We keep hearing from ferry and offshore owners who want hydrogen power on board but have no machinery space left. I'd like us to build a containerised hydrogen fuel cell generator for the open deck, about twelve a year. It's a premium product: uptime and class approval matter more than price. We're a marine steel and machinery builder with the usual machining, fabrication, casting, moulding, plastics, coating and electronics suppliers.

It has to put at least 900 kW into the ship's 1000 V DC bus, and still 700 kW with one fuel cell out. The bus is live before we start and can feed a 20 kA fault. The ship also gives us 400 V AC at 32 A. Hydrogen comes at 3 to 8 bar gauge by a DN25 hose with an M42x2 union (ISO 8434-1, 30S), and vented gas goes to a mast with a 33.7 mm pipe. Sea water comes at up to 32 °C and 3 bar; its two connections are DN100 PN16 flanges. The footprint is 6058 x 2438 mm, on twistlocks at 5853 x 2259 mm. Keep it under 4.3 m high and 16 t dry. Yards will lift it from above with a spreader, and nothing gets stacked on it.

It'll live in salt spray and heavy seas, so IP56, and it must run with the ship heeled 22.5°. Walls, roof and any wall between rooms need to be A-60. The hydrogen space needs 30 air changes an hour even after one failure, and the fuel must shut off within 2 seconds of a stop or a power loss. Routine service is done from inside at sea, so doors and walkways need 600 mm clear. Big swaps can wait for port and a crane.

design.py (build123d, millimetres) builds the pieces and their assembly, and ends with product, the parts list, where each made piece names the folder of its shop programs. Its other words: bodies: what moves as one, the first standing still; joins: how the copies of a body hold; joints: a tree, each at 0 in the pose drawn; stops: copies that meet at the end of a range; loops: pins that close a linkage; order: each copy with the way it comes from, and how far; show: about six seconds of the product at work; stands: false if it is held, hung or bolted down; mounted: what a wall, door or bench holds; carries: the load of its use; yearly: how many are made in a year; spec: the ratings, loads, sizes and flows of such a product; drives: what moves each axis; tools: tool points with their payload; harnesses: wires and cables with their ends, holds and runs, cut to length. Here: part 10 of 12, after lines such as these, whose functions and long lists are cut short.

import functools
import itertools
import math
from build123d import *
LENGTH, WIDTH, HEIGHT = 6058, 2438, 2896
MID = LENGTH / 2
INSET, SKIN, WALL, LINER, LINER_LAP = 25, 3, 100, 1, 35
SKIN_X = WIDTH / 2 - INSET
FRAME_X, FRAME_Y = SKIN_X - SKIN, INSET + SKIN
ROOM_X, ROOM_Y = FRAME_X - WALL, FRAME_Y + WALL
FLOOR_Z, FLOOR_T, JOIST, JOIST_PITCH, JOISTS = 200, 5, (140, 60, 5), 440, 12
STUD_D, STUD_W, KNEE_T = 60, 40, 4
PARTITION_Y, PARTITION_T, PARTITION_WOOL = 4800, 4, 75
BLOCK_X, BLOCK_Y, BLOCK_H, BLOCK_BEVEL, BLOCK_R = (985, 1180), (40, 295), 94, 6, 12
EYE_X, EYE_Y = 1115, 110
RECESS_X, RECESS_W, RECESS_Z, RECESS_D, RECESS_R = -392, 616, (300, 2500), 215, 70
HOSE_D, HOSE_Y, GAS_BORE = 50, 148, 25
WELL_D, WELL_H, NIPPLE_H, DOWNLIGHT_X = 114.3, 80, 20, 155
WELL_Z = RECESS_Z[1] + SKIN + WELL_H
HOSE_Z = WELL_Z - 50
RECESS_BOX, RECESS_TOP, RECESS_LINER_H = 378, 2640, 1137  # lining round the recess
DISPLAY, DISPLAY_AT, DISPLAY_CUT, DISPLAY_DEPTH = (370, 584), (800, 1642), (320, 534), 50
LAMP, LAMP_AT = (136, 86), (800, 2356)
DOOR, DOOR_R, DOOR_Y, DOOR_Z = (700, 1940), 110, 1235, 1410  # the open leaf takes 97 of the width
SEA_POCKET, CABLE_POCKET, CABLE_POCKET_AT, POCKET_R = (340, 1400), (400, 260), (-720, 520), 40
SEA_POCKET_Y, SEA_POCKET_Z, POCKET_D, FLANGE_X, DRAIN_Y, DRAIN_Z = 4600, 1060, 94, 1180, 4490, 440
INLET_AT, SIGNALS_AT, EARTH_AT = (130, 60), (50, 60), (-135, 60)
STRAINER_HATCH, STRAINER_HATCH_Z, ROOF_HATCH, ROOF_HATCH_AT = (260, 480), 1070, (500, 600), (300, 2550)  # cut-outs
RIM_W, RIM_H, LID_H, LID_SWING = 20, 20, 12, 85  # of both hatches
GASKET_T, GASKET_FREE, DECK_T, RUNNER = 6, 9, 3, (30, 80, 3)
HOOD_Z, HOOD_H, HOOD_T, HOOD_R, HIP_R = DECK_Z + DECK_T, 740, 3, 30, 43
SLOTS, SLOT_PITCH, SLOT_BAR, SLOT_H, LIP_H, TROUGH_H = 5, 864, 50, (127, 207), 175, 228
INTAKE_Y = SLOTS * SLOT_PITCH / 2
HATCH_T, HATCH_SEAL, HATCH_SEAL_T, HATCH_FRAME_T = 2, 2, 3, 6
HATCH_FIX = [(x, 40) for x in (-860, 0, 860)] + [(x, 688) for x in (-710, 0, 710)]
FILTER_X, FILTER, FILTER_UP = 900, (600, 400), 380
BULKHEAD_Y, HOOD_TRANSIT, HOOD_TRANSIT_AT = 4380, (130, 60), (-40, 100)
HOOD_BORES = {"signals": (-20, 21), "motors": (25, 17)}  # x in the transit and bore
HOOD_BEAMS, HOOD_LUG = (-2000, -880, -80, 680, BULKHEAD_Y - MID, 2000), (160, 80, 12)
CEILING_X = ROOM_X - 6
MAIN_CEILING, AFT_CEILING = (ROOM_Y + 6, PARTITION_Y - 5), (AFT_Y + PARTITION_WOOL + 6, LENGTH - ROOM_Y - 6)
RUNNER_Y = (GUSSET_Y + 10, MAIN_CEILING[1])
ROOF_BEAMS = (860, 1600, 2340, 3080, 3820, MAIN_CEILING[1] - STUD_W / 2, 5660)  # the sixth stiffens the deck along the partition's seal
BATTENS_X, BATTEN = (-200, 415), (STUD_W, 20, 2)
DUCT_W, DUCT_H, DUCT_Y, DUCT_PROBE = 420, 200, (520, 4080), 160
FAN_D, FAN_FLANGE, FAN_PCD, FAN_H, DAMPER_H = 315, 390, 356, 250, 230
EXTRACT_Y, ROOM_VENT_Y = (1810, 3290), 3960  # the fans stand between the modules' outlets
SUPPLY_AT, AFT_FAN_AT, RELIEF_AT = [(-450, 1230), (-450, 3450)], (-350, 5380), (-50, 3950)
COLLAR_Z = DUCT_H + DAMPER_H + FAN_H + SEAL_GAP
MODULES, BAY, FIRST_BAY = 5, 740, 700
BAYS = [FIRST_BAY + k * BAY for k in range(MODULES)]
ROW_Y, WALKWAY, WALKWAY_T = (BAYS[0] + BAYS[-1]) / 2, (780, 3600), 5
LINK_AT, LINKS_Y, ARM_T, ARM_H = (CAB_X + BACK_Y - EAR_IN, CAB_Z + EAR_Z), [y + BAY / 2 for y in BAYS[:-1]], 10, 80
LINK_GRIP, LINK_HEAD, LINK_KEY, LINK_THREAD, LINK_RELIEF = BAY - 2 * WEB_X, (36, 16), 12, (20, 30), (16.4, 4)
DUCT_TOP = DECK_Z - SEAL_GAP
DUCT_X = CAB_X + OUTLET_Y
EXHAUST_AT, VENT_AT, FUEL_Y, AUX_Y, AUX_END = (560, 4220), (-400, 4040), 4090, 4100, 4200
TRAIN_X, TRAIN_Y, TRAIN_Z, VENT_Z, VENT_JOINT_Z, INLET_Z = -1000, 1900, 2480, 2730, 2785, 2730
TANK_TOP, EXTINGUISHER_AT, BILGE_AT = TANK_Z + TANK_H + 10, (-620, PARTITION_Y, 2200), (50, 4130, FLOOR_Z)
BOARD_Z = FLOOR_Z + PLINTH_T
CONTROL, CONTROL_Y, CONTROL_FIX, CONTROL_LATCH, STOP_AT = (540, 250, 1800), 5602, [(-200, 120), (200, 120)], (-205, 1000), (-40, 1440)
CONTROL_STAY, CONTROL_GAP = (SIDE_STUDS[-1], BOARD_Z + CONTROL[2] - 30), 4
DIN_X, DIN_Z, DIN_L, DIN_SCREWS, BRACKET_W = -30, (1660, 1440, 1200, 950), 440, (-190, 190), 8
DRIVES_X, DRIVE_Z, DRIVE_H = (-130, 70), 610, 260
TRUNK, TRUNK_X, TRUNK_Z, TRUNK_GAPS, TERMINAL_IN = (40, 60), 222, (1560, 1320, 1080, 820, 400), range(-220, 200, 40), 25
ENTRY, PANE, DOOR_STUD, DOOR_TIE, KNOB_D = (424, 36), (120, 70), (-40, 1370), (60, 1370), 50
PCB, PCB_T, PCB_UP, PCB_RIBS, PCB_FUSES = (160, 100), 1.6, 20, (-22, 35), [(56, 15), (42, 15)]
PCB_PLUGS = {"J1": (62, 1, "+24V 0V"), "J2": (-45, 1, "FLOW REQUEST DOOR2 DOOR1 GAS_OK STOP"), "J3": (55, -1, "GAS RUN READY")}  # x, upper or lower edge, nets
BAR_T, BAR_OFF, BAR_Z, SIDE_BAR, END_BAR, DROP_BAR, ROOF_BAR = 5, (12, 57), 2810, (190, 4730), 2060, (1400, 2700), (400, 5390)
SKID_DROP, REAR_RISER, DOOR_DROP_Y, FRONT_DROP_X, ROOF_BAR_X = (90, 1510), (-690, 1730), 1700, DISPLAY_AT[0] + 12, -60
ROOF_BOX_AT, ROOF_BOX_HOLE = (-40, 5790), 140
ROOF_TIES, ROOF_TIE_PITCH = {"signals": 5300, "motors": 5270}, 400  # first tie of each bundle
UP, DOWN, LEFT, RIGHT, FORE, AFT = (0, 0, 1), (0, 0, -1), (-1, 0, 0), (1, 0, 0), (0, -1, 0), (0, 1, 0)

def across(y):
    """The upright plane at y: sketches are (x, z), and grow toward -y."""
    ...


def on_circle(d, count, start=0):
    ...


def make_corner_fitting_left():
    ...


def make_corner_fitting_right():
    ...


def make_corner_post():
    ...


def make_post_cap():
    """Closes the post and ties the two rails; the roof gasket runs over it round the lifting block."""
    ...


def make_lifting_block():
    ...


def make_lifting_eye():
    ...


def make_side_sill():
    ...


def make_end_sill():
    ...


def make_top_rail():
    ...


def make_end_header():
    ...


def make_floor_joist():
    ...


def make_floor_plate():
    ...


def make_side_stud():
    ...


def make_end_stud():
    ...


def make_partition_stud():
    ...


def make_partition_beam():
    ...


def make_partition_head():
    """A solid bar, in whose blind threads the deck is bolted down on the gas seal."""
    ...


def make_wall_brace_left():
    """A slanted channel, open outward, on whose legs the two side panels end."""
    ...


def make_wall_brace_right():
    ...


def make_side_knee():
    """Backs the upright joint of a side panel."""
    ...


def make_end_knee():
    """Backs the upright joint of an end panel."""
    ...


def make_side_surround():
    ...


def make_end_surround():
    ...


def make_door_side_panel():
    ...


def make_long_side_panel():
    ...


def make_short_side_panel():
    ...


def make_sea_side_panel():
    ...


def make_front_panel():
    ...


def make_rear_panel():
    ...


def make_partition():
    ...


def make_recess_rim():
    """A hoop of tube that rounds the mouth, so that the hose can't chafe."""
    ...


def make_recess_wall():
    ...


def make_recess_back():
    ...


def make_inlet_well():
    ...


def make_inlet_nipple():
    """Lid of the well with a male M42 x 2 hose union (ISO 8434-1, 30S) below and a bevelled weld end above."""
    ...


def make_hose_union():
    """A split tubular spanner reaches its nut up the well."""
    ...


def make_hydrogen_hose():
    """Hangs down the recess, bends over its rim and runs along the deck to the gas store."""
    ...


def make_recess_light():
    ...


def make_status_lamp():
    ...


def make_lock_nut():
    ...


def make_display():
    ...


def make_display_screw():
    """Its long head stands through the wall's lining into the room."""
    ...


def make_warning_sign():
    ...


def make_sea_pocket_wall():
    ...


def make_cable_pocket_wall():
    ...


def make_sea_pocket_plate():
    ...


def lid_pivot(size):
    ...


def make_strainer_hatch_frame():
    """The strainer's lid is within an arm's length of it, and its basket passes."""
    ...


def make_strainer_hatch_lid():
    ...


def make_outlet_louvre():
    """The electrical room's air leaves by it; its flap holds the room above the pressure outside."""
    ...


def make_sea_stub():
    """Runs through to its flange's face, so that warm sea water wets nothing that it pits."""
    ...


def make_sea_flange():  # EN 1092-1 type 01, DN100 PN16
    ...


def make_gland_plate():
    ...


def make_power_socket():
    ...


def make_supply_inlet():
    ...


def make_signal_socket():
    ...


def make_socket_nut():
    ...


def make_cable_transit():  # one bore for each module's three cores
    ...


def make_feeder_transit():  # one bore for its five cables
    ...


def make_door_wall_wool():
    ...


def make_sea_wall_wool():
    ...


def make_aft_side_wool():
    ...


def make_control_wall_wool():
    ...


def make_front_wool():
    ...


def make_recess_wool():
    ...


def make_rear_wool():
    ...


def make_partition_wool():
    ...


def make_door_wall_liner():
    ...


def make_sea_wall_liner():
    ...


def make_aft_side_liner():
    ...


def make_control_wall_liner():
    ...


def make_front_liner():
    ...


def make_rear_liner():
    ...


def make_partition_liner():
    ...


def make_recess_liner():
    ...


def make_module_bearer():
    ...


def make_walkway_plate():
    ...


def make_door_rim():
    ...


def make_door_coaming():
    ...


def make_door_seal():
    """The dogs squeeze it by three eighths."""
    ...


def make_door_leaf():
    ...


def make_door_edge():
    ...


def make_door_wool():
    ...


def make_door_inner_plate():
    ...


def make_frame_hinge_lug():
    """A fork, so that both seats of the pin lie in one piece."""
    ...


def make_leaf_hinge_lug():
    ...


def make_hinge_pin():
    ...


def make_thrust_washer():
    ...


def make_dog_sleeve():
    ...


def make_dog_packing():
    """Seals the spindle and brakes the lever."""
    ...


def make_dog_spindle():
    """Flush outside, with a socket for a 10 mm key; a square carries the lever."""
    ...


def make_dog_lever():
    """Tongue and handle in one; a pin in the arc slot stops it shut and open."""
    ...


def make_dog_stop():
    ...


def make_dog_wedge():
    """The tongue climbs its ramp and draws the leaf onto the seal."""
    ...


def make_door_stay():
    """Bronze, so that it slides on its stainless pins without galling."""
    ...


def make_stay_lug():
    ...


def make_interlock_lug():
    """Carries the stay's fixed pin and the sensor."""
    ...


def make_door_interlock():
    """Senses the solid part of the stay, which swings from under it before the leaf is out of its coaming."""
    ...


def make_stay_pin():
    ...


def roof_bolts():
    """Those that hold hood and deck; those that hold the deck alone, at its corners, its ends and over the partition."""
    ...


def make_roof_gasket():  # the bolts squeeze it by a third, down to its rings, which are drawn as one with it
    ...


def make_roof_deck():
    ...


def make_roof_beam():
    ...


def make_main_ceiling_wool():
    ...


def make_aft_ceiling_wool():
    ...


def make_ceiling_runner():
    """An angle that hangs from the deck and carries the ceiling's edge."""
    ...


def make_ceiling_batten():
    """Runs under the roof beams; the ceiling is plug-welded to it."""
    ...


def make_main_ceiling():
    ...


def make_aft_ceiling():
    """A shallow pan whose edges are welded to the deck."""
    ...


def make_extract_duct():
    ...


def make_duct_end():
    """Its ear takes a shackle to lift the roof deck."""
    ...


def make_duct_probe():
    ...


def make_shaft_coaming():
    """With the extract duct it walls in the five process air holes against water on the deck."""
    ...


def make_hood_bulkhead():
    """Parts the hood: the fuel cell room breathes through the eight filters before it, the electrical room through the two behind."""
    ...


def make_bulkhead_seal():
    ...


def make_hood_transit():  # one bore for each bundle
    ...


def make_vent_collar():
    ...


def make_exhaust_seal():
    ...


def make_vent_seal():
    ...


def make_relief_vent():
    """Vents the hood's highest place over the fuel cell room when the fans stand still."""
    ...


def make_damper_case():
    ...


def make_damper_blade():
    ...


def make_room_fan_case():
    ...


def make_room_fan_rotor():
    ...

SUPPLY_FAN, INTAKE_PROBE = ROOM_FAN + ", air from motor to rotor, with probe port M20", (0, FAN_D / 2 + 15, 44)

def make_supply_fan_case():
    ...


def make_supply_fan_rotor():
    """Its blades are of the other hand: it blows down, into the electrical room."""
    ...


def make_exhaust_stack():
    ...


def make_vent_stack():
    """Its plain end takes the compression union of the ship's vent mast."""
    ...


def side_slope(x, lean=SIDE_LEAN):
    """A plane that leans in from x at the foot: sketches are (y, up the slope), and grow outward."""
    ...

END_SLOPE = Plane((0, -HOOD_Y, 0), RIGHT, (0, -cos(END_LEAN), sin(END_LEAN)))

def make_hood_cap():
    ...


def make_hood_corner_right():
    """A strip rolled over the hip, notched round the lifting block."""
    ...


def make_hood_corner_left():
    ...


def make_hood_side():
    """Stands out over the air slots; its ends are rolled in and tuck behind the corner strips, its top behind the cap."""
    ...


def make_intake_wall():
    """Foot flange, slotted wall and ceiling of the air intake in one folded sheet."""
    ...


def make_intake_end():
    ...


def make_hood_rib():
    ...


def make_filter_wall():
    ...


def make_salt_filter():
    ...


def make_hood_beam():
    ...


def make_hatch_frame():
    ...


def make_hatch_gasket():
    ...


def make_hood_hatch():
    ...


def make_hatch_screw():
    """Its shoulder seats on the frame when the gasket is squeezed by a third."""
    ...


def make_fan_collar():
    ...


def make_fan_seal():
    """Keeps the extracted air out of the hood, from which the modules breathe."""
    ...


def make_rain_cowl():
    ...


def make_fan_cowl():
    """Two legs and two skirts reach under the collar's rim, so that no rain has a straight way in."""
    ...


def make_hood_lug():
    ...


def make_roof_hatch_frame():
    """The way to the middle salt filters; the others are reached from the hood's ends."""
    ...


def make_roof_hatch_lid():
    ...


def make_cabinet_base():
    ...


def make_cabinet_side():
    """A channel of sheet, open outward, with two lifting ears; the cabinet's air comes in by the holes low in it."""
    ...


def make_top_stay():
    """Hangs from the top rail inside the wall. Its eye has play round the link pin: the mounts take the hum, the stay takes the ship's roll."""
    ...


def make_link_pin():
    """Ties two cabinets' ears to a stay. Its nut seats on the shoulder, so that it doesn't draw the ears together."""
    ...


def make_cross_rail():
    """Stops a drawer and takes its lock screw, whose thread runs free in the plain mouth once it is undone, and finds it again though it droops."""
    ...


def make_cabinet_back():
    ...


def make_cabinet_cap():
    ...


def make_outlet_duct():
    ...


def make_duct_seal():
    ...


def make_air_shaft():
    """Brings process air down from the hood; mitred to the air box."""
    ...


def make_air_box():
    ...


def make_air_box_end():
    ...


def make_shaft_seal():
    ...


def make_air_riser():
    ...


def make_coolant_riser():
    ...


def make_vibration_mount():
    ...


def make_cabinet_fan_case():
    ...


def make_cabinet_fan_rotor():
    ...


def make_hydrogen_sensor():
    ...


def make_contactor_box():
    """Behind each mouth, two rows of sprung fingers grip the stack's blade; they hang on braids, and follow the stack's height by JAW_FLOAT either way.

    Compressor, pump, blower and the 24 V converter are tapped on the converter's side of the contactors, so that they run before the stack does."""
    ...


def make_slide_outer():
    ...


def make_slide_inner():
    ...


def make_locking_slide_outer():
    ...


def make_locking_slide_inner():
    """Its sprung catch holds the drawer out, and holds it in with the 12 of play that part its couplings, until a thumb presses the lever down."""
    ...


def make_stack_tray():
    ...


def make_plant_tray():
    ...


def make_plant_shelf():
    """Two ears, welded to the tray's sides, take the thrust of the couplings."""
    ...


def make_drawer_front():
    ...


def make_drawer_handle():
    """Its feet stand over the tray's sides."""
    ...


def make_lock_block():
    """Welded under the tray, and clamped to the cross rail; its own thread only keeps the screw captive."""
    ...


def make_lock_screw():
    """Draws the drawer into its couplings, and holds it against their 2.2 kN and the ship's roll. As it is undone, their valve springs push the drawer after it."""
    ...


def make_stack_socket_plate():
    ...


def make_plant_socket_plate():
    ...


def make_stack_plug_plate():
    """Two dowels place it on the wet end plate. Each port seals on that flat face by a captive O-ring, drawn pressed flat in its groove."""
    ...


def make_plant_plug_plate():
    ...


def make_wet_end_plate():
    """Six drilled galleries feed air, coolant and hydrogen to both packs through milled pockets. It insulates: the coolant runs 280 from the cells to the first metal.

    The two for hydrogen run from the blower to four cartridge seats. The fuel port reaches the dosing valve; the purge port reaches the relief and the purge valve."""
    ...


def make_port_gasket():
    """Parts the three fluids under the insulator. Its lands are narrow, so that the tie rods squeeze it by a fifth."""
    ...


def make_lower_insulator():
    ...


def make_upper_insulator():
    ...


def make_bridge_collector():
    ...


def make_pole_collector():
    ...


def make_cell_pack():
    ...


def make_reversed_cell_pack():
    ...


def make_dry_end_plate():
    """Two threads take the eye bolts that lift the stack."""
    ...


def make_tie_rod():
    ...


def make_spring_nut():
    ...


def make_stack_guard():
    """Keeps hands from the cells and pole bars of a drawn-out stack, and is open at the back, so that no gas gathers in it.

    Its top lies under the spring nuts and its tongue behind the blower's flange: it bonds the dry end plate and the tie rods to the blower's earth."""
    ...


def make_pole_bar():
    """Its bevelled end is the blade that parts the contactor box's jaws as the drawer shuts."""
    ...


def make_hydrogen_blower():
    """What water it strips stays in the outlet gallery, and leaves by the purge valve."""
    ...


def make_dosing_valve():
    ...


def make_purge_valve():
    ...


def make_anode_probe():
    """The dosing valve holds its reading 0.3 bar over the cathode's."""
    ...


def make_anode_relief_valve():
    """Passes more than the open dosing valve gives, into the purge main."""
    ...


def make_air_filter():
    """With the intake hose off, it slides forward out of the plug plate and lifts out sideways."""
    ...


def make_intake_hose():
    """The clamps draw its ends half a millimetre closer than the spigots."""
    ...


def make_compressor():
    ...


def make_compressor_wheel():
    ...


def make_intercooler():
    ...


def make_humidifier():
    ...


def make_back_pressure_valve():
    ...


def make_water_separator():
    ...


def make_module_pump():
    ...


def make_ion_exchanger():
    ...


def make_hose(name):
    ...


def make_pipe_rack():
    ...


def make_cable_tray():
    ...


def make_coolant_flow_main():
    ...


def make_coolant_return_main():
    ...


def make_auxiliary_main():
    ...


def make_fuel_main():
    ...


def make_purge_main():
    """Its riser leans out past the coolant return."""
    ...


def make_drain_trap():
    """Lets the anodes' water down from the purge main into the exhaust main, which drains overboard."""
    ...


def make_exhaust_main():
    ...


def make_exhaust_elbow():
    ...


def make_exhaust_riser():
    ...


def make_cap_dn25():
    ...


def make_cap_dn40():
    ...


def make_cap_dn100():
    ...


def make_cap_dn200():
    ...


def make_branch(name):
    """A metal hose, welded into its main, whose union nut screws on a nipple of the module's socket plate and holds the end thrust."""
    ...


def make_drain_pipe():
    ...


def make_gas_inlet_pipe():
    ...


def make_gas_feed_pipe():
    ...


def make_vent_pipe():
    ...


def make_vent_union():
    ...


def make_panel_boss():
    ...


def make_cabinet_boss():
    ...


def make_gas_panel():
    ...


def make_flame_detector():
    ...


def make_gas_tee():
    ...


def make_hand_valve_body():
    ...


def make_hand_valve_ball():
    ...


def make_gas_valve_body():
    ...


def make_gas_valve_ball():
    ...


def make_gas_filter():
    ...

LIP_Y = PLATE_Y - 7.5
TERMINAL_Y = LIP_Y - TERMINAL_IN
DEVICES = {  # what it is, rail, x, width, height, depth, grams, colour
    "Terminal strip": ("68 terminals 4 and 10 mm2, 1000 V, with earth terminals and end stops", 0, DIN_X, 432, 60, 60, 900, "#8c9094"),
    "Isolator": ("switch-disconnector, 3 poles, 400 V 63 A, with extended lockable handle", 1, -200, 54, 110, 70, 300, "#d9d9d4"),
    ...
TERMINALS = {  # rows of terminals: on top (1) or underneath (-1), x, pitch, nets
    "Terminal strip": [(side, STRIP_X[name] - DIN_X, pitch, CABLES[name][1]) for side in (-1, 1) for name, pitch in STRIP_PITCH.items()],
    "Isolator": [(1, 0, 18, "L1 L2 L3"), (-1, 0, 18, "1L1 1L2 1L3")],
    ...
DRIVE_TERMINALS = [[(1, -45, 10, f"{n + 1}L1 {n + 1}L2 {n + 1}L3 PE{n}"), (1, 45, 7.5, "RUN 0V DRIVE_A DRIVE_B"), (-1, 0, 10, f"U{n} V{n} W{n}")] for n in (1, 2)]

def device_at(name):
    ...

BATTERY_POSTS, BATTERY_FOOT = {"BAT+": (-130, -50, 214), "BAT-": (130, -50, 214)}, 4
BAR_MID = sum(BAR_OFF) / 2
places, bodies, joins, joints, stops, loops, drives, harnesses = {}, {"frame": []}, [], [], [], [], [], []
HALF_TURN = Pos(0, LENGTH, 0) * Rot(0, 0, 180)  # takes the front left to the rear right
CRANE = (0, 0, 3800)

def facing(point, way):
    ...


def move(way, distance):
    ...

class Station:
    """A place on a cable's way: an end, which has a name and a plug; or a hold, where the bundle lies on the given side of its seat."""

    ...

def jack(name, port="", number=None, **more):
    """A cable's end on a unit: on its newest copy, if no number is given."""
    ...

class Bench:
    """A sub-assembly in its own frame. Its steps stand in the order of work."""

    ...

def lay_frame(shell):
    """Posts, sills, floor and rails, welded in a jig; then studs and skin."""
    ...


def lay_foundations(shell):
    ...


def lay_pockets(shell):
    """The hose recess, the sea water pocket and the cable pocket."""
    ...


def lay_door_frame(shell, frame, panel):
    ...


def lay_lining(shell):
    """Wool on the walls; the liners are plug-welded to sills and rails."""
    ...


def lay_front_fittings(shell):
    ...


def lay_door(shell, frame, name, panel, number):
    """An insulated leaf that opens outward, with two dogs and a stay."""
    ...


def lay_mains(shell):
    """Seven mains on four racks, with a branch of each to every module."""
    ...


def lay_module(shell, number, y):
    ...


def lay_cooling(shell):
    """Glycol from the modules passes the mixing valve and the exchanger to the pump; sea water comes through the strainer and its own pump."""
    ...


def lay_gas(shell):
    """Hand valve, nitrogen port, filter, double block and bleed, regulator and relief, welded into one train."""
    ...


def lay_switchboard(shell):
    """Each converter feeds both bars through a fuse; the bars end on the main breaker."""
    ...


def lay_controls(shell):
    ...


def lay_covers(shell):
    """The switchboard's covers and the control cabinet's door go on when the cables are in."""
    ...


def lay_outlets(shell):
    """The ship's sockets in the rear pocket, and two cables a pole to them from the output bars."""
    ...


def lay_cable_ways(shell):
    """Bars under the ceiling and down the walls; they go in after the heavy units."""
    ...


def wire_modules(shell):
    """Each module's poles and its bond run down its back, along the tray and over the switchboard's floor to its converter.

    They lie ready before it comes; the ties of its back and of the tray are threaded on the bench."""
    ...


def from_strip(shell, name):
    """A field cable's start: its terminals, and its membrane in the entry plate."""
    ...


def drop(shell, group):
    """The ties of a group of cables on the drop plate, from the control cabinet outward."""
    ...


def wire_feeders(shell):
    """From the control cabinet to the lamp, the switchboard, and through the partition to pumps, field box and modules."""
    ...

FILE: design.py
def wire_field(shell):
    """From the field box along the door wall to the gas train, the door and the front wall."""
    x, y, under = BAR_MID + LINER - ROOM_X, ROOM_Y + BAR_MID, BAR_Z - BAR_T / 2
    beam, front = shell.ties("End bar-4", (0, PARTITION_Y - BAR_MID, under), RIGHT, DOWN), shell.ties("End bar-3", (0, y, under), RIGHT, DOWN)
    wall, panel = shell.ties("Side bar-1", (x, 0, under), AFT, DOWN), shell.ties("Drop bar-2", (FRONT_DROP_X - BAR_T / 2, y, 0), UP, LEFT)
    fore, aft = (shell.ties("Drop bar-1", (x, DOOR_DROP_Y + side * BAR_T / 2, 0), UP, (0, side, 0)) for side in (-1, 1))
    spine = [beam(-620), beam(-830), *map(wall, range(4550, 200, -250)), *map(front, (-900, -720, -420, -100, 240, 560))]

    def pigtail(kind, unit, *points):
        """A unit in the skin comes with a short lead, whose plug passes the holes in the wall; the field cable is coupled to it from above."""
        plug, socket = (Station(points[-1], way, {"by": "M12 5", "at": list(points[-1]), "out": list(way)}, f"{unit.name} {half}", "M12")
                        for half, way in (("plug", DOWN), ("socket", UP)))
        plug.told["mates"], socket.told["mates"] = f"{shell.name}: field cables.{socket.name}", f"{shell.name}: lead of {unit.name}.{plug.name}"
        shell.harness(f"lead of {unit.name}", (kind, unit, *points[:-1], plug))
        return socket

    lights = [pigtail("lamp", jack("Recess light", number=n), (RECESS_X + u, HOSE_Y, RECESS_TOP)) for n, u in ((1, -DOWNLIGHT_X), (2, DOWNLIGHT_X))]
    lamp, display = (pigtail(kind, jack(name), (u - 2, ROOM_Y, z + 10), (u - 8, y, z + 110)) for kind, name, (u, z) in (("lamp", "Status lamp", LAMP_AT), ("node", "Display", DISPLAY_AT)))
    branches = (  # cable, the tie where it leaves the spine, its way on
        ("sensor", wall(3800), (x, 3600, 2580), jack("Flame detector")),
        ("sensor", wall(3800), (x + 8, 3590, 2715), jack("Hydrogen sensor")),
        ("actuator", wall(3050), (x + 12, 2950, 2705), jack("Gas valve body", number=3)),
        ("actuator", wall(2800), (x + 100, 2675, 2795), jack("Gas valve body", number=2)),
        ("actuator", wall(2550), (x + 25, 2305, 2700), jack("Gas valve body", number=1)),
        ("sensor", wall(2300), jack("Nitrogen port")),
        ("sensor", wall(2050), jack("Hydrogen sensor", number=MODULES + 1)),
        ("lamp", wall(1800), aft(2560), jack("Floodlight", number=1)),
        ("contacts", wall(1800), (x, DOOR_DROP_Y - 8, 2715), *map(fore, (2600, 2350, 2000, 1750)), jack("Stop station")),
        ("sensor", wall(1550), jack("Door interlock", number=1)),
        ("lamp", front(-720), lights[0]),
        ("lamp", front(-420), lights[1]),
        ("lamp", front(560), panel(2620), lamp),
        ("node", front(560), *map(panel, (2620, 2180, 1900)), display))
    shell.harness("field cables", *[(kind, jack("Field box", port), 6, *spine[:spine.index(leave) + 1], *way) for port, (kind, leave, *way) in enumerate(branches, 1)])


def wire_rear(shell):
    """From the control cabinet along the rear wall to the roof box, the door and the ship's sockets."""
    y = LENGTH - ROOM_Y - BAR_MID
    beam, riser = shell.ties("End bar-5", (0, y, BAR_Z - BAR_T / 2), RIGHT, DOWN), shell.ties("End bar-2", (REAR_RISER[0] + BAR_T / 2, y, 0), UP, RIGHT)
    out = [*drop(shell, "rear"), beam(740), beam(420)]
    down = [beam(50), beam(-420), *map(riser, (2550, 2150, 1750, 1320, 1000))]
    shell.harness("rear cables", *[(name, *from_strip(shell, name), *out, *way) for name, way in {
        "supply": [*down, (CABLE_POCKET_AT[0] + INLET_AT[0] - 20, y - 115, 700), jack("Supply inlet")],
        "ship": [*down, (CABLE_POCKET_AT[0] + SIGNALS_AT[0], y - 65, 660), jack("Signal socket")],
        "rear door": [jack("Door interlock", number=2)],
        **{name: [jack("Roof box", name, after="@roof deck")] for name in ("roof power", "roof control")}}.items()], after="Output bridge-1")


def wire_panel(shell):
    """The control cabinet is wired on the bench, each net from terminal to terminal through the ducts; battery and door are connected when they are in."""
    box, ends, dressed, inside = shell.within(CONTROL_AT), [], {"dressed": True}, {"dressed": True, "in": "Wiring duct-1"}
    units = [(f"{name}-1", *device_at(name), DEVICES[name][4], rows) for name, rows in TERMINALS.items()]
    units += [(f"Pump drive-{n}", x, DRIVE_Z, DRIVE_H, rows) for n, (x, rows) in enumerate(zip(DRIVES_X, DRIVE_TERMINALS), 1)]

    def gap(x, z, side):
        """Where wires enter the next duct over or under a place."""
        return min(TRUNK_GAPS, key=lambda u: abs(u - x)), min((row for row in TRUNK_Z if side * (row - z) > 0), key=lambda row: abs(row - z))

    for copy, x, z, height, rows in units:
        for n, (side, u, pitch, nets) in enumerate(rows, 1):
            if z + side < DIN_Z[0]:  # the strip's upper side takes the field cables
                ends.append((box.end(copy, "ferrule", (x + u, TERMINAL_Y, z + side * height / 2), (0, 0, side), f"X{n}", nets, RIGHT, pitch=pitch), dressed, gap(x + u, z, side)))
    x, z = device_at("Board carrier")
    for ref, (u, side, nets) in PCB_PLUGS.items():
        mouth = box.point((x + u, LIP_Y - PCB_UP - 6, z + side * PCB[1] / 2))
        ends.append((Station(mouth, (0, 0, side), {"board": "Safety board-1", "ref": ref}, f"Safety board {ref}", "pluggable", nets=nets), dressed, gap(x + u, z, side)))
    for net, (x, y, z) in BATTERY_POSTS.items():
        ends.append((box.end("Backup battery-1", "ring M6", (x, CONTROL_FIX[0][1] + y, z + 4), AFT, net, net, UP, after="Backup battery-1"), {}, gap(x, z, 1)))
    entries = [at for *_, at in ends]
    forks = lambda x, z: sum(row == z and u <= x for u, row in entries) > 1
    branch = {(x, z): box.hold((x, TERMINAL_Y, z), RIGHT) if forks(x, z) else (x, TERMINAL_Y, z) for x, z in sorted(entries)}
    riser = {TRUNK_Z[-1]: (TRUNK_X, TERMINAL_Y, TRUNK_Z[-1]), **{z: box.hold((TRUNK_X, TERMINAL_Y, z), UP) for z in TRUNK_Z[-2::-1]}}
    ways = []  # from each end to the riser's top
    for end, style, (x, z) in ends:
        passed = [hold for (u, row), hold in branch.items() if row == z and u >= x] + [hold for row, hold in riser.items() if row >= z]
        ways.append([end, style, *[step for hold in passed for step in ((hold, inside) if isinstance(hold, Station) else (hold,))]])
    top, hung = TRUNK_Z[0], {"after": "@control door"}
    loop = [box.hold((DOOR_TIE[0], -12, DOOR_TIE[1]), RIGHT, AFT, tie="Tie saddle-1", **hung), {"cover": "spiral"}, 30,
            (TRUNK_X - 12, 50, top - 60), (TRUNK_X - 6, 125, top + 120), box.hold((TRUNK_X, TERMINAL_Y, top + 24), UP, by="Wiring duct-1"), inside, riser[top]]
    ways.append([box.end("Stop button-1", "ferrule", (STOP_AT[0] + 10, 12, STOP_AT[1]), RIGHT, "", "+24V STOP1 CALL HALT1", UP, pitch=4, **hung), *loop])
    ways.append([box.end("Earth stud-1", "ring M6", (DOOR_STUD[0], -13, DOOR_STUD[1]), RIGHT, "", "PE0", AFT, **hung), *loop])
    leads = []
    for net in dict.fromkeys(net for way in ways for net in way[0].nets):
        for one, other in itertools.pairwise(way for way in ways if net in way[0].nets):
            meeting = next(step for step in one if isinstance(step, Station) and step in other)
            leads.append((net, *one[:one.index(meeting)], *other[other.index(meeting)::-1]))
    box.harness("panel wiring", *leads, after="Safety board-1")


def wire_roof(roof):
    """From the roof box along the bar: the signals on its edge, and apart from them, on its flank, the fans' motor cables."""
    box = functools.partial(jack, "Roof box")
    edge, flank = roof.ties("Roof bar-1", (ROOF_BAR_X, 0, BAR_OFF[1]), AFT, UP), roof.ties("Roof bar-1", (ROOF_BAR_X + BAR_T / 2, 0, BAR_MID), AFT, RIGHT)
    gates = {name: roof.hold((HOOD_TRANSIT_AT[0] + x, BULKHEAD_Y, HOOD_TRANSIT_AT[1]), AFT, by="Hood transit-1") for name, (x, _) in HOOD_BORES.items()}

    def as_far_as(end, bundle="signals"):
        """The transit takes the place of the tie next to the bulkhead."""
        line = edge if bundle == "signals" else flank
        return [gates[bundle] if abs(y - BULKHEAD_Y) < ROOF_TIE_PITCH / 2 else line(y) for y in range(ROOF_TIES[bundle], round(end) - 1, -ROOF_TIE_PITCH)]

    roof.harness("aft damper", ("actuator", box("aft damper"), jack("Damper case", number=3)))
    roof.harness("aft probe", ("sensor", box("aft probe", keyed="blue label"), jack("Duct probe", keyed="blue label")))
    roof.harness("aft fan", ("fan", box("fan 3"), jack("Supply fan case")))
    roof.harness("extract fans", *[("fan", box(f"fan {n}"), *as_far_as(y + 150, "motors"), jack("Room fan case", number=n)) for n, y in enumerate(EXTRACT_Y, 1)])
    roof.harness("dampers and probes",
                 *[("actuator", box(n), *as_far_as(y + 650), (DUCT_X - DUCT_W / 2 - 25, y + 480, DUCT_H + 40), jack("Damper case", number=n)) for n, y in enumerate(EXTRACT_Y, 1)],
                 *[("actuator", box(n), *as_far_as(y + 600), jack("Damper case", number=n + 1)) for n, (_, y) in enumerate(SUPPLY_AT, 3)],
                 ("sensor", box(5), *as_far_as(500), (100, 290, 110), jack("Duct probe", number=1)),
                 ("sensor", box(6), *as_far_as(4500), jack("Duct probe", number=2)))


def lay_roof(shell):
    """The deck with its lining, ducts, dampers and fans is lifted on as one."""
    roof = Bench("roof deck", (0, 0, HOOD_Z), reach=1200)
    under = -DECK_T
    deck = roof.put("Roof deck", (0, 0, under))
    beams = roof.put_all("Roof beam", [Plane((5 - CEILING_X, y, under - STUD_D / 2), UP, RIGHT) for y in ROOF_BEAMS], DOWN, weld=deck)
    duct = roof.put("Extract duct", (DUCT_X, 0, 0), weld=deck)
    roof.put_all("Duct end", [across(y).location * Pos(DUCT_X, 0) for y in (DUCT_Y[0], DUCT_Y[1] + 6)], weld=[duct, deck])
    roof.put("Exhaust stack", EXHAUST_AT, weld=deck)
    roof.put("Shaft coaming", weld=[deck, duct])
    bar = roof.put("Roof bar", Plane((ROOF_BAR_X, sum(ROOF_BAR) / 2, 0), AFT, RIGHT), weld=deck)
    divider = roof.put("Hood bulkhead", across(BULKHEAD_Y), weld=[deck, bar])
    roof.put("Hood transit", across(BULKHEAD_Y).location * Pos(*HOOD_TRANSIT_AT), AFT, weld=divider)
    roof.put("Bulkhead seal", across(BULKHEAD_Y), glue=divider)
    roof.put("Roof box", ROOF_BOX_AT, weld=deck)
    stations = {"extract 1": (DUCT_X, EXTRACT_Y[0], DUCT_H), "extract 2": (DUCT_X, EXTRACT_Y[1], DUCT_H), "electrical room": (*AFT_FAN_AT, 0),
                "supply 1": (*SUPPLY_AT[0], 0), "supply 2": (*SUPPLY_AT[1], 0)}
    for name, (x, y, z) in stations.items():
        roof.unit(f"{name} damper", "Damper case", "Damper blade", (x, y, z), UP, (0, 0, DAMPER_H / 2), AFT, (15, 9), more={"range": [0, 90]}, weld=duct if z else deck)
        if "supply" not in name:
            fan = "Room fan" if "extract" in name else "Supply fan"
            roof.unit(f"{name} fan", f"{fan} case", f"{fan} rotor", Pos(x, y, z + DAMPER_H) * Rot(0, 0, 180 * (x > ROOF_BAR_X)), drive=(1.84, 17100))
            for u, v in on_circle(FAN_PCD, 4, 45):
                roof.screws("Bolt M8x16", [(x + u, y + v, z + DAMPER_H + 6)], UP, [(u / 4, v / 4, 0), (0, 0, 1000)])
    for y, out in ((DUCT_Y[0] - 6, FORE), (DUCT_Y[1] + 6, AFT)):
        roof.put("Duct probe", facing((DUCT_X, y, DUCT_PROBE), out), [move(out, 130), (0, 0, 1000)])
    roof.put("Duct probe", Pos(*AFT_FAN_AT, DAMPER_H) * facing(INTAKE_PROBE, AFT), AFT)
    for room in ("Main", "Aft"):
        roof.put(f"{room} ceiling wool", (0, 0, under), DOWN)
    runners = roof.put_all("Ceiling runner", [Pos(s * CEILING_X, sum(RUNNER_Y) / 2, under - RUNNER[1]) * Rot(0, 0, 90 + 90 * s) for s in (-1, 1)], DOWN, weld=deck)
    battens = roof.put_all("Ceiling batten", [(x, sum(MAIN_CEILING) / 2, under - STUD_D - BATTEN[1] / 2) for x in BATTENS_X], DOWN, weld=beams[:-1])
    roof.put("Main ceiling", (0, 0, under - RUNNER[1]), DOWN, weld=runners + battens)
    roof.put("Aft ceiling", (0, 0, under), DOWN, weld=deck)
    wire_roof(roof)
    shell.put("Duct seal", (*EXHAUST_AT, DUCT_TOP), glue="Exhaust riser-1")
    shell.put("Roof gasket", (0, 0, HEIGHT))
    shell.fit(roof)
    shell.screws("Bolt M10x20", [(x, y, HOOD_Z) for x, y in roof_bolts()[1]], UP)
    stack = shell.put("Vent stack", (*VENT_AT, VENT_JOINT_Z))  # plugged in by hand; its collar is welded where it comes to lie
    shell.put("Vent collar", (*VENT_AT, HOOD_Z), weld=[deck, stack])


def lay_hood(shell):
    hood = Bench("hood", (0, MID, HOOD_Z))
    halves, walls, sheets, strips, collars = [hood, hood.within(Rot(0, 0, 180))], [], [], [], {}
    bays = [(k - SLOTS / 2) * SLOT_PITCH for k in range(SLOTS + 1)]
    for half in halves:
        walls.append(half.put("Filter wall", side_slope(FILTER_X), RIGHT))
        ribs = half.put_all("Hood rib", [across(y + HOOD_T / 2) for y in bays[1:-1]], RIGHT, weld=walls[-1])
        ends = half.put_all("Intake end", [across(-INTAKE_Y), across(INTAKE_Y + HOOD_T)], RIGHT, weld=walls[-1])
        intake = half.put("Intake wall", way=RIGHT, weld=ribs + ends)
        sheets.append(half.put("Hood side", way=RIGHT, weld=[intake, *ribs, *ends]))
    beams = hood.put_all("Hood beam", [(0, y, 0) for y in HOOD_BEAMS], DOWN, weld=walls)
    cap = hood.put("Hood cap", weld=walls + beams + sheets)
    for k, half in enumerate(halves):
        strips.append([half.put(f"Hood corner {hand}", way=[(side * 400, -400, 0)], weld=[cap, sheets[(k + (side < 0)) % 2]]) for side, hand in ((1, "right"), (-1, "left"))])
    for foot in [(DUCT_X, y - MID, COLLAR_Z) for y in EXTRACT_Y]:
        collars[hood.put("Fan collar", foot, weld=cap)] = foot
    top = hood.within((0, -MID, HOOD_H))
    top.put_all("Fan cowl", [(DUCT_X, y) for y in EXTRACT_Y], weld=cap)
    top.put("Rain cowl", EXHAUST_AT, weld=cap)
    top.put("Relief vent", RELIEF_AT, weld=cap)
    top.put_all("Hood lug", [across(MID + HOOD_BEAMS[k]) for k in (0, -1)], weld=cap)
    top.unit("roof hatch", "Roof hatch frame", "Roof hatch lid", ROOF_HATCH_AT, UP, lid_pivot(ROOF_HATCH), LEFT, more={"range": [0, LID_SWING]}, weld=cap)
    for half, pair in zip(halves, strips):
        half.put("Hatch frame", END_SLOPE.offset(-HOOD_T - HATCH_FRAME_T), [(0, 100, 0), (0, 0, -1500)], weld=[cap, *pair])
    for name, (x, y) in (("Exhaust seal", EXHAUST_AT), ("Vent seal", VENT_AT)):
        hood.put(name, (x, y - MID, HOOD_H - HOOD_T - 4), DOWN, glue=cap)
    for collar, foot in collars.items():
        hood.put("Fan seal", facing(foot, DOWN), DOWN, glue=collar)
    for half, plate in zip(halves, walls):
        wall = half.within(side_slope(FILTER_X).offset(-HOOD_T))
        middles = [y + SLOT_PITCH / 2 for y in bays[:-1]]
        wall.put_all("Salt filter", [(y, FILTER_UP, 0) for y in middles], [(0, 0, -100), (0, -1500, 0)], snap=plate)
        end = half.within(END_SLOPE.offset(-HOOD_T))
        end.put("Hatch gasket")
        end.put("Hood hatch", (0, 0, HATCH_SEAL))
        end.put_all("Hatch screw", HATCH_FIX)
    shell.fit(hood)
    shell.screws("Bolt M10x25", [(x, y, HOOD_Z + HOOD_T) for x, y in roof_bolts()[0]], UP)


CONTROL_AT = Pos(ROOM_X - LINER - CONTROL_GAP - CONTROL[1], CONTROL_Y, BOARD_Z) * Rot(0, 0, -90)
GLAND_FACE = Plane((CABLE_POCKET_AT[0], LENGTH - FRAME_Y - POCKET_D, CABLE_POCKET_AT[1]), RIGHT, FORE)
DOORS = {"side door": (Pos(-SKIN_X, DOOR_Y, DOOR_Z) * Rot(0, 0, -90), "Door side panel-1"),
         "rear door": (HALF_TURN * Pos(0, INSET, DOOR_Z), "Rear panel-1")}


def lay_out():
    shell = Bench("container", reach=CRANE[2])
    lay_frame(shell)
    lay_pockets(shell)
    for frame, panel in DOORS.values():
        lay_door_frame(shell, frame, panel)
    lay_front_fittings(shell)
    lay_lining(shell)
    lay_foundations(shell)
    for number, (name, (frame, panel)) in enumerate(DOORS.items()):
        lay_door(shell, frame, name, panel, number)
    lay_mains(shell)
    lay_switchboard(shell)
    lay_controls(shell)
    for number, y in enumerate(BAYS, 1):
        lay_module(shell, number, y)
    for y in LINKS_Y:
        shell.put("Link pin", Plane((LINK_AT[0], y - LINK_GRIP / 2, LINK_AT[1]), RIGHT, AFT), [(0, -170, 0), CRANE])
        shell.screws("Nylon nut M20", [(LINK_AT[0], y + LINK_GRIP / 2, LINK_AT[1])], AFT, [(0, 20, 0), CRANE])
    lay_cooling(shell)
    shell.put("Extinguisher", Plane(EXTINGUISHER_AT, RIGHT, FORE), weld="Partition-1")
    shell.put("Walkway plate", (WALKWAY[0] / 2 + 56 - ROOM_X, ROW_Y, FLOOR_Z), weld="Floor plate-1")
    lay_cable_ways(shell)
    lay_gas(shell)
    lay_outlets(shell)
    wire_modules(shell)
    wire_feeders(shell)
    wire_field(shell)
    wire_panel(shell)
    lay_covers(shell)
    lay_roof(shell)
    wire_rear(shell)
    lay_hood(shell)
    shell.put_all("Lifting eye", [(x, y, HEIGHT + BLOCK_H) for y in (EYE_Y, LENGTH - EYE_Y) for x in (-EYE_X, EYE_X)])
    line = Bench("hydrogen hose")
    line.put("Hose union", (RECESS_X, HOSE_Y, WELL_Z - 10), crimp=line.put("Hydrogen hose", (RECESS_X, HOSE_Y, HOSE_Z)))
    shell.fit(line, [(0, 0, -90), (0, -1000, 0)])
    return shell.steps


order = lay_out()


def copies(name, piece):
    return [place * piece for place in places[name]]


if __name__ == "__main__":
    assembly = Compound(children=[
        *copies("Corner fitting left", make_corner_fitting_left()),  # Corner fitting left
        *copies("Corner fitting right", make_corner_fitting_right()),  # Corner fitting right
        *copies("Corner post", make_corner_post()),  # Corner post
        *copies("Post cap", make_post_cap()),  # Post cap
        *copies("Lifting block", make_lifting_block()),  # Lifting block
        *copies("Lifting eye", make_lifting_eye()),  # Lifting eye
        *copies("Side sill", make_side_sill()),  # Side sill
        *copies("End sill", make_end_sill()),  # End sill
        *copies("Top rail", make_top_rail()),  # Top rail
        *copies("End header", make_end_header()),  # End header
        *copies("Floor joist", make_floor_joist()),  # Floor joist

        *copies("Floor plate", make_floor_plate()),  # Floor plate
        *copies("Side stud", make_side_stud()),  # Side stud
        *copies("End stud", make_end_stud()),  # End stud
        *copies("Partition stud", make_partition_stud()),  # Partition stud
        *copies("Partition beam", make_partition_beam()),  # Partition beam
        *copies("Partition head", make_partition_head()),  # Partition head
        *copies("Wall brace left", make_wall_brace_left()),  # Wall brace left
        *copies("Wall brace right", make_wall_brace_right()),  # Wall brace right
        *copies("Side knee", make_side_knee()),  # Side knee
        *copies("End knee", make_end_knee()),  # End knee
        *copies("Side surround", make_side_surround()),  # Side surround
        *copies("End surround", make_end_surround()),  # End surround
        *copies("Door side panel", make_door_side_panel()),  # Door side panel
        *copies("Long side panel", make_long_side_panel()),  # Long side panel
        *copies("Short side panel", make_short_side_panel()),  # Short side panel
        *copies("Sea side panel", make_sea_side_panel()),  # Sea side panel
        *copies("Front panel", make_front_panel()),  # Front panel
        *copies("Rear panel", make_rear_panel()),  # Rear panel
        *copies("Partition", make_partition()),  # Partition
        *copies("Recess rim", make_recess_rim()),  # Recess rim
        *copies("Recess wall", make_recess_wall()),  # Recess wall
        *copies("Recess back", make_recess_back()),  # Recess back
        *copies("Inlet well", make_inlet_well()),  # Inlet well
        *copies("Inlet nipple", make_inlet_nipple()),  # Inlet nipple
        *copies("Hose union", make_hose_union()),  # Hose union
        *copies("Hydrogen hose", make_hydrogen_hose()),  # Hydrogen hose
        *copies("Recess light", make_recess_light()),  # Recess light
        *copies("Status lamp", make_status_lamp()),  # Status lamp
        *copies("Lock nut", make_lock_nut()),  # Lock nut
        *copies("Display", make_display()),  # Display
        *copies("Display screw", make_display_screw()),  # Display screw
        *copies("Warning sign", make_warning_sign()),  # Warning sign
        *copies("Sea pocket wall", make_sea_pocket_wall()),  # Sea pocket wall
        *copies("Cable pocket wall", make_cable_pocket_wall()),  # Cable pocket wall
        *copies("Sea pocket plate", make_sea_pocket_plate()),  # Sea pocket plate
        *copies("Strainer hatch frame", make_strainer_hatch_frame()),  # Strainer hatch frame
        *copies("Strainer hatch lid", make_strainer_hatch_lid()),  # Strainer hatch lid
        *copies("Outlet louvre", make_outlet_louvre()),  # Outlet louvre
        *copies("Sea stub", make_sea_stub()),  # Sea stub
        *copies("Sea flange", make_sea_flange()),  # Sea flange
        *copies("Gland plate", make_gland_plate()),  # Gland plate
        *copies("Power socket", make_power_socket()),  # Power socket
        *copies("Supply inlet", make_supply_inlet()),  # Supply inlet
        *copies("Signal socket", make_signal_socket()),  # Signal socket
        *copies("Socket nut", make_socket_nut()),  # Socket nut
        *copies("Cable transit", make_cable_transit()),  # Cable transit
        *copies("Feeder transit", make_feeder_transit()),  # Feeder transit
        *copies("Door wall wool", make_door_wall_wool()),  # Door wall wool
        *copies("Sea wall wool", make_sea_wall_wool()),  # Sea wall wool
        *copies("Aft side wool", make_aft_side_wool()),  # Aft side wool
        *copies("Control wall wool", make_control_wall_wool()),  # Control wall wool
        *copies("Front wool", make_front_wool()),  # Front wool
        *copies("Recess wool", make_recess_wool()),  # Recess wool
        *copies("Rear wool", make_rear_wool()),  # Rear wool
        *copies("Partition wool", make_partition_wool()),  # Partition wool
        *copies("Door wall liner", make_door_wall_liner()),  # Door wall liner
        *copies("Sea wall liner", make_sea_wall_liner()),  # Sea wall liner
        *copies("Aft side liner", make_aft_side_liner()),  # Aft side liner
        *copies("Control wall liner", make_control_wall_liner()),  # Control wall liner
        *copies("Front liner", make_front_liner()),  # Front liner
        *copies("Rear liner", make_rear_liner()),  # Rear liner
        *copies("Partition liner", make_partition_liner()),  # Partition liner
        *copies("Recess liner", make_recess_liner()),  # Recess liner
        *copies("Module bearer", make_module_bearer()),  # Module bearer
        *copies("Walkway plate", make_walkway_plate()),  # Walkway plate
        *copies("Door rim", make_door_rim()),  # Door rim
        *copies("Door coaming", make_door_coaming()),  # Door coaming
        *copies("Door seal", make_door_seal()),  # Door seal
        *copies("Door leaf", make_door_leaf()),  # Door leaf
        *copies("Door edge", make_door_edge()),  # Door edge
        *copies("Door wool", make_door_wool()),  # Door wool
        *copies("Door inner plate", make_door_inner_plate()),  # Door inner plate
        *copies("Frame hinge lug", make_frame_hinge_lug()),  # Frame hinge lug
        *copies("Leaf hinge lug", make_leaf_hinge_lug()),  # Leaf hinge lug
        *copies("Hinge pin", make_hinge_pin()),  # Hinge pin
        *copies("Thrust washer", make_thrust_washer()),  # Thrust washer
        *copies("Dog sleeve", make_dog_sleeve()),  # Dog sleeve
        *copies("Dog packing", make_dog_packing()),  # Dog packing
        *copies("Dog spindle", make_dog_spindle()),  # Dog spindle
        *copies("Dog lever", make_dog_lever()),  # Dog lever
        *copies("Dog stop", make_dog_stop()),  # Dog stop
        *copies("Dog wedge", make_dog_wedge()),  # Dog wedge
        *copies("Door stay", make_door_stay()),  # Door stay
        *copies("Stay lug", make_stay_lug()),  # Stay lug
        *copies("Interlock lug", make_interlock_lug()),  # Interlock lug
        *copies("Door interlock", make_door_interlock()),  # Door interlock
        *copies("Stay pin", make_stay_pin()),  # Stay pin
        *copies("Roof gasket", make_roof_gasket()),  # Roof gasket
        *copies("Roof deck", make_roof_deck()),  # Roof deck
        *copies("Roof beam", make_roof_beam()),  # Roof beam
        *copies("Main ceiling wool", make_main_ceiling_wool()),  # Main ceiling wool
        *copies("Aft ceiling wool", make_aft_ceiling_wool()),  # Aft ceiling wool
        *copies("Ceiling runner", make_ceiling_runner()),  # Ceiling runner
        *copies("Ceiling batten", make_ceiling_batten()),  # Ceiling batten
        *copies("Main ceiling", make_main_ceiling()),  # Main ceiling
        *copies("Aft ceiling", make_aft_ceiling()),  # Aft ceiling
        *copies("Extract duct", make_extract_duct()),  # Extract duct
        *copies("Duct end", make_duct_end()),  # Duct end
        *copies("Duct probe", make_duct_probe()),  # Duct probe
        *copies("Shaft coaming", make_shaft_coaming()),  # Shaft coaming
        *copies("Hood bulkhead", make_hood_bulkhead()),  # Hood bulkhead
        *copies("Bulkhead seal", make_bulkhead_seal()),  # Bulkhead seal
        *copies("Hood transit", make_hood_transit()),  # Hood transit
        *copies("Vent collar", make_vent_collar()),  # Vent collar
        *copies("Exhaust seal", make_exhaust_seal()),  # Exhaust seal
        *copies("Vent seal", make_vent_seal()),  # Vent seal
        *copies("Relief vent", make_relief_vent()),  # Relief vent
        *copies("Damper case", make_damper_case()),  # Damper case
        *copies("Damper blade", make_damper_blade()),  # Damper blade
        *copies("Room fan case", make_room_fan_case()),  # Room fan case
        *copies("Room fan rotor", make_room_fan_rotor()),  # Room fan rotor
        *copies("Supply fan case", make_supply_fan_case()),  # Supply fan case
        *copies("Supply fan rotor", make_supply_fan_rotor()),  # Supply fan rotor
        *copies("Exhaust stack", make_exhaust_stack()),  # Exhaust stack
        *copies("Vent stack", make_vent_stack()),  # Vent stack
        *copies("Hood cap", make_hood_cap()),  # Hood cap
        *copies("Hood corner right", make_hood_corner_right()),  # Hood corner right
        *copies("Hood corner left", make_hood_corner_left()),  # Hood corner left
        *copies("Hood side", make_hood_side()),  # Hood side
        *copies("Intake wall", make_intake_wall()),  # Intake wall
        *copies("Intake end", make_intake_end()),  # Intake end
        *copies("Hood rib", make_hood_rib()),  # Hood rib
        *copies("Filter wall", make_filter_wall()),  # Filter wall
        *copies("Salt filter", make_salt_filter()),  # Salt filter
        *copies("Hood beam", make_hood_beam()),  # Hood beam
        *copies("Hatch frame", make_hatch_frame()),  # Hatch frame
        *copies("Hatch gasket", make_hatch_gasket()),  # Hatch gasket
        *copies("Hood hatch", make_hood_hatch()),  # Hood hatch
        *copies("Hatch screw", make_hatch_screw()),  # Hatch screw
        *copies("Fan collar", make_fan_collar()),  # Fan collar
        *copies("Fan seal", make_fan_seal()),  # Fan seal
        *copies("Rain cowl", make_rain_cowl()),  # Rain cowl
        *copies("Fan cowl", make_fan_cowl()),  # Fan cowl
        *copies("Hood lug", make_hood_lug()),  # Hood lug
        *copies("Roof hatch frame", make_roof_hatch_frame()),  # Roof hatch frame
        *copies("Roof hatch lid", make_roof_hatch_lid()),  # Roof hatch lid
        *copies("Cabinet base", make_cabinet_base()),  # Cabinet base
        *copies("Cabinet side", make_cabinet_side()),  # Cabinet side
        *copies("Top stay", make_top_stay()),  # Top stay
        *copies("Link pin", make_link_pin()),  # Link pin
        *copies("Cross rail", make_cross_rail()),  # Cross rail
        *copies("Cabinet back", make_cabinet_back()),  # Cabinet back
        *copies("Cabinet cap", make_cabinet_cap()),  # Cabinet cap
        *copies("Outlet duct", make_outlet_duct()),  # Outlet duct
        *copies("Duct seal", make_duct_seal()),  # Duct seal
        *copies("Air shaft", make_air_shaft()),  # Air shaft
        *copies("Air box", make_air_box()),  # Air box
        *copies("Air box end", make_air_box_end()),  # Air box end
        *copies("Shaft seal", make_shaft_seal()),  # Shaft seal
        *copies("Air riser", make_air_riser()),  # Air riser
        *copies("Coolant riser", make_coolant_riser()),  # Coolant riser
        *copies("Vibration mount", make_vibration_mount()),  # Vibration mount
        *copies("Cabinet fan case", make_cabinet_fan_case()),  # Cabinet fan case
        *copies("Cabinet fan rotor", make_cabinet_fan_rotor()),  # Cabinet fan rotor
        *copies("Hydrogen sensor", make_hydrogen_sensor()),  # Hydrogen sensor
        *copies("Contactor box", make_contactor_box()),  # Contactor box
        *copies("Slide outer", make_slide_outer()),  # Slide outer
        *copies("Slide inner", make_slide_inner()),  # Slide inner
        *copies("Locking slide outer", make_locking_slide_outer()),  # Locking slide outer
        *copies("Locking slide inner", make_locking_slide_inner()),  # Locking slide inner
        *copies("Stack tray", make_stack_tray()),  # Stack tray
        *copies("Plant tray", make_plant_tray()),  # Plant tray
        *copies("Plant shelf", make_plant_shelf()),  # Plant shelf
        *copies("Drawer front", make_drawer_front()),  # Drawer front
        *copies("Drawer handle", make_drawer_handle()),  # Drawer handle
        *copies("Lock block", make_lock_block()),  # Lock block
        *copies("Lock screw", make_lock_screw()),  # Lock screw
        *copies("Stack socket plate", make_stack_socket_plate()),  # Stack socket plate
        *copies("Plant socket plate", make_plant_socket_plate()),  # Plant socket plate
        *copies("Stack plug plate", make_stack_plug_plate()),  # Stack plug plate
        *copies("Plant plug plate", make_plant_plug_plate()),  # Plant plug plate
        *copies("Wet end plate", make_wet_end_plate()),  # Wet end plate
        *copies("Port gasket", make_port_gasket()),  # Port gasket
        *copies("Lower insulator", make_lower_insulator()),  # Lower insulator
        *copies("Upper insulator", make_upper_insulator()),  # Upper insulator
        *copies("Bridge collector", make_bridge_collector()),  # Bridge collector
        *copies("Pole collector", make_pole_collector()),  # Pole collector
        *copies("Cell pack", make_cell_pack()),  # Cell pack
        *copies("Reversed cell pack", make_reversed_cell_pack()),  # Reversed cell pack
        *copies("Dry end plate", make_dry_end_plate()),  # Dry end plate
        *copies("Tie rod", make_tie_rod()),  # Tie rod
        *copies("Spring nut", make_spring_nut()),  # Spring nut
        *copies("Stack guard", make_stack_guard()),  # Stack guard
        *copies("Pole bar", make_pole_bar()),  # Pole bar
        *copies("Hydrogen blower", make_hydrogen_blower()),  # Hydrogen blower
        *copies("Dosing valve", make_dosing_valve()),  # Dosing valve
        *copies("Purge valve", make_purge_valve()),  # Purge valve
        *copies("Anode probe", make_anode_probe()),  # Anode probe
        *copies("Anode relief valve", make_anode_relief_valve()),  # Anode relief valve
        *copies("Air filter", make_air_filter()),  # Air filter
        *copies("Intake hose", make_intake_hose()),  # Intake hose
        *copies("Compressor", make_compressor()),  # Compressor
        *copies("Compressor wheel", make_compressor_wheel()),  # Compressor wheel
        *copies("Intercooler", make_intercooler()),  # Intercooler
        *copies("Humidifier", make_humidifier()),  # Humidifier
        *copies("Back-pressure valve", make_back_pressure_valve()),  # Back-pressure valve
        *copies("Water separator", make_water_separator()),  # Water separator
        *copies("Module pump", make_module_pump()),  # Module pump
        *copies("Ion exchanger", make_ion_exchanger()),  # Ion exchanger
        *copies("Charge hose", make_hose("Charge hose")),  # Charge hose
        *copies("Cooler hose", make_hose("Cooler hose")),  # Cooler hose
        *copies("Exhaust hose", make_hose("Exhaust hose")),  # Exhaust hose
        *copies("Suction hose", make_hose("Suction hose")),  # Suction hose
        *copies("Delivery hose", make_hose("Delivery hose")),  # Delivery hose
        *copies("Jacket feed hose", make_hose("Jacket feed hose")),  # Jacket feed hose
        *copies("Jacket link hose", make_hose("Jacket link hose")),  # Jacket link hose
        *copies("Jacket return hose", make_hose("Jacket return hose")),  # Jacket return hose
        *copies("Pipe rack", make_pipe_rack()),  # Pipe rack
        *copies("Cable tray", make_cable_tray()),  # Cable tray
        *copies("Coolant flow main", make_coolant_flow_main()),  # Coolant flow main
        *copies("Coolant return main", make_coolant_return_main()),  # Coolant return main
        *copies("Auxiliary main", make_auxiliary_main()),  # Auxiliary main
        *copies("Fuel main", make_fuel_main()),  # Fuel main
        *copies("Purge main", make_purge_main()),  # Purge main
        *copies("Drain trap", make_drain_trap()),  # Drain trap
        *copies("Exhaust main", make_exhaust_main()),  # Exhaust main
        *copies("Exhaust elbow", make_exhaust_elbow()),  # Exhaust elbow
        *copies("Exhaust riser", make_exhaust_riser()),  # Exhaust riser
        *copies("Cap DN25", make_cap_dn25()),  # Cap DN25
        *copies("Cap DN40", make_cap_dn40()),  # Cap DN40
        *copies("Cap DN100", make_cap_dn100()),  # Cap DN100
        *copies("Cap DN200", make_cap_dn200()),  # Cap DN200
        *copies("Coolant branch", make_branch("Coolant branch")),  # Coolant branch
        *copies("Auxiliary branch", make_branch("Auxiliary branch")),  # Auxiliary branch
        *copies("Exhaust branch", make_branch("Exhaust branch")),  # Exhaust branch
        *copies("Fuel branch", make_branch("Fuel branch")),  # Fuel branch
        *copies("Purge branch", make_branch("Purge branch")),  # Purge branch
        *copies("Drain pipe", make_drain_pipe()),  # Drain pipe
        *copies("Gas inlet pipe", make_gas_inlet_pipe()),  # Gas inlet pipe
        *copies("Gas feed pipe", make_gas_feed_pipe()),  # Gas feed pipe
        *copies("Vent pipe", make_vent_pipe()),  # Vent pipe
        *copies("Vent union", make_vent_union()),  # Vent union
        *copies("Panel boss", make_panel_boss()),  # Panel boss
        *copies("Cabinet boss", make_cabinet_boss()),  # Cabinet boss
        *copies("Gas panel", make_gas_panel()),  # Gas panel
        *copies("Flame detector", make_flame_detector()),  # Flame detector
        *copies("Gas tee", make_gas_tee()),  # Gas tee
        *copies("Hand valve body", make_hand_valve_body()),  # Hand valve body
        *copies("Hand valve ball", make_hand_valve_ball()),  # Hand valve ball
        *copies("Gas valve body", make_gas_valve_body()),  # Gas valve body
        *copies("Gas valve ball", make_gas_valve_ball()),  # Gas valve ball
        *copies("Gas filter", make_gas_filter()),  # Gas filter
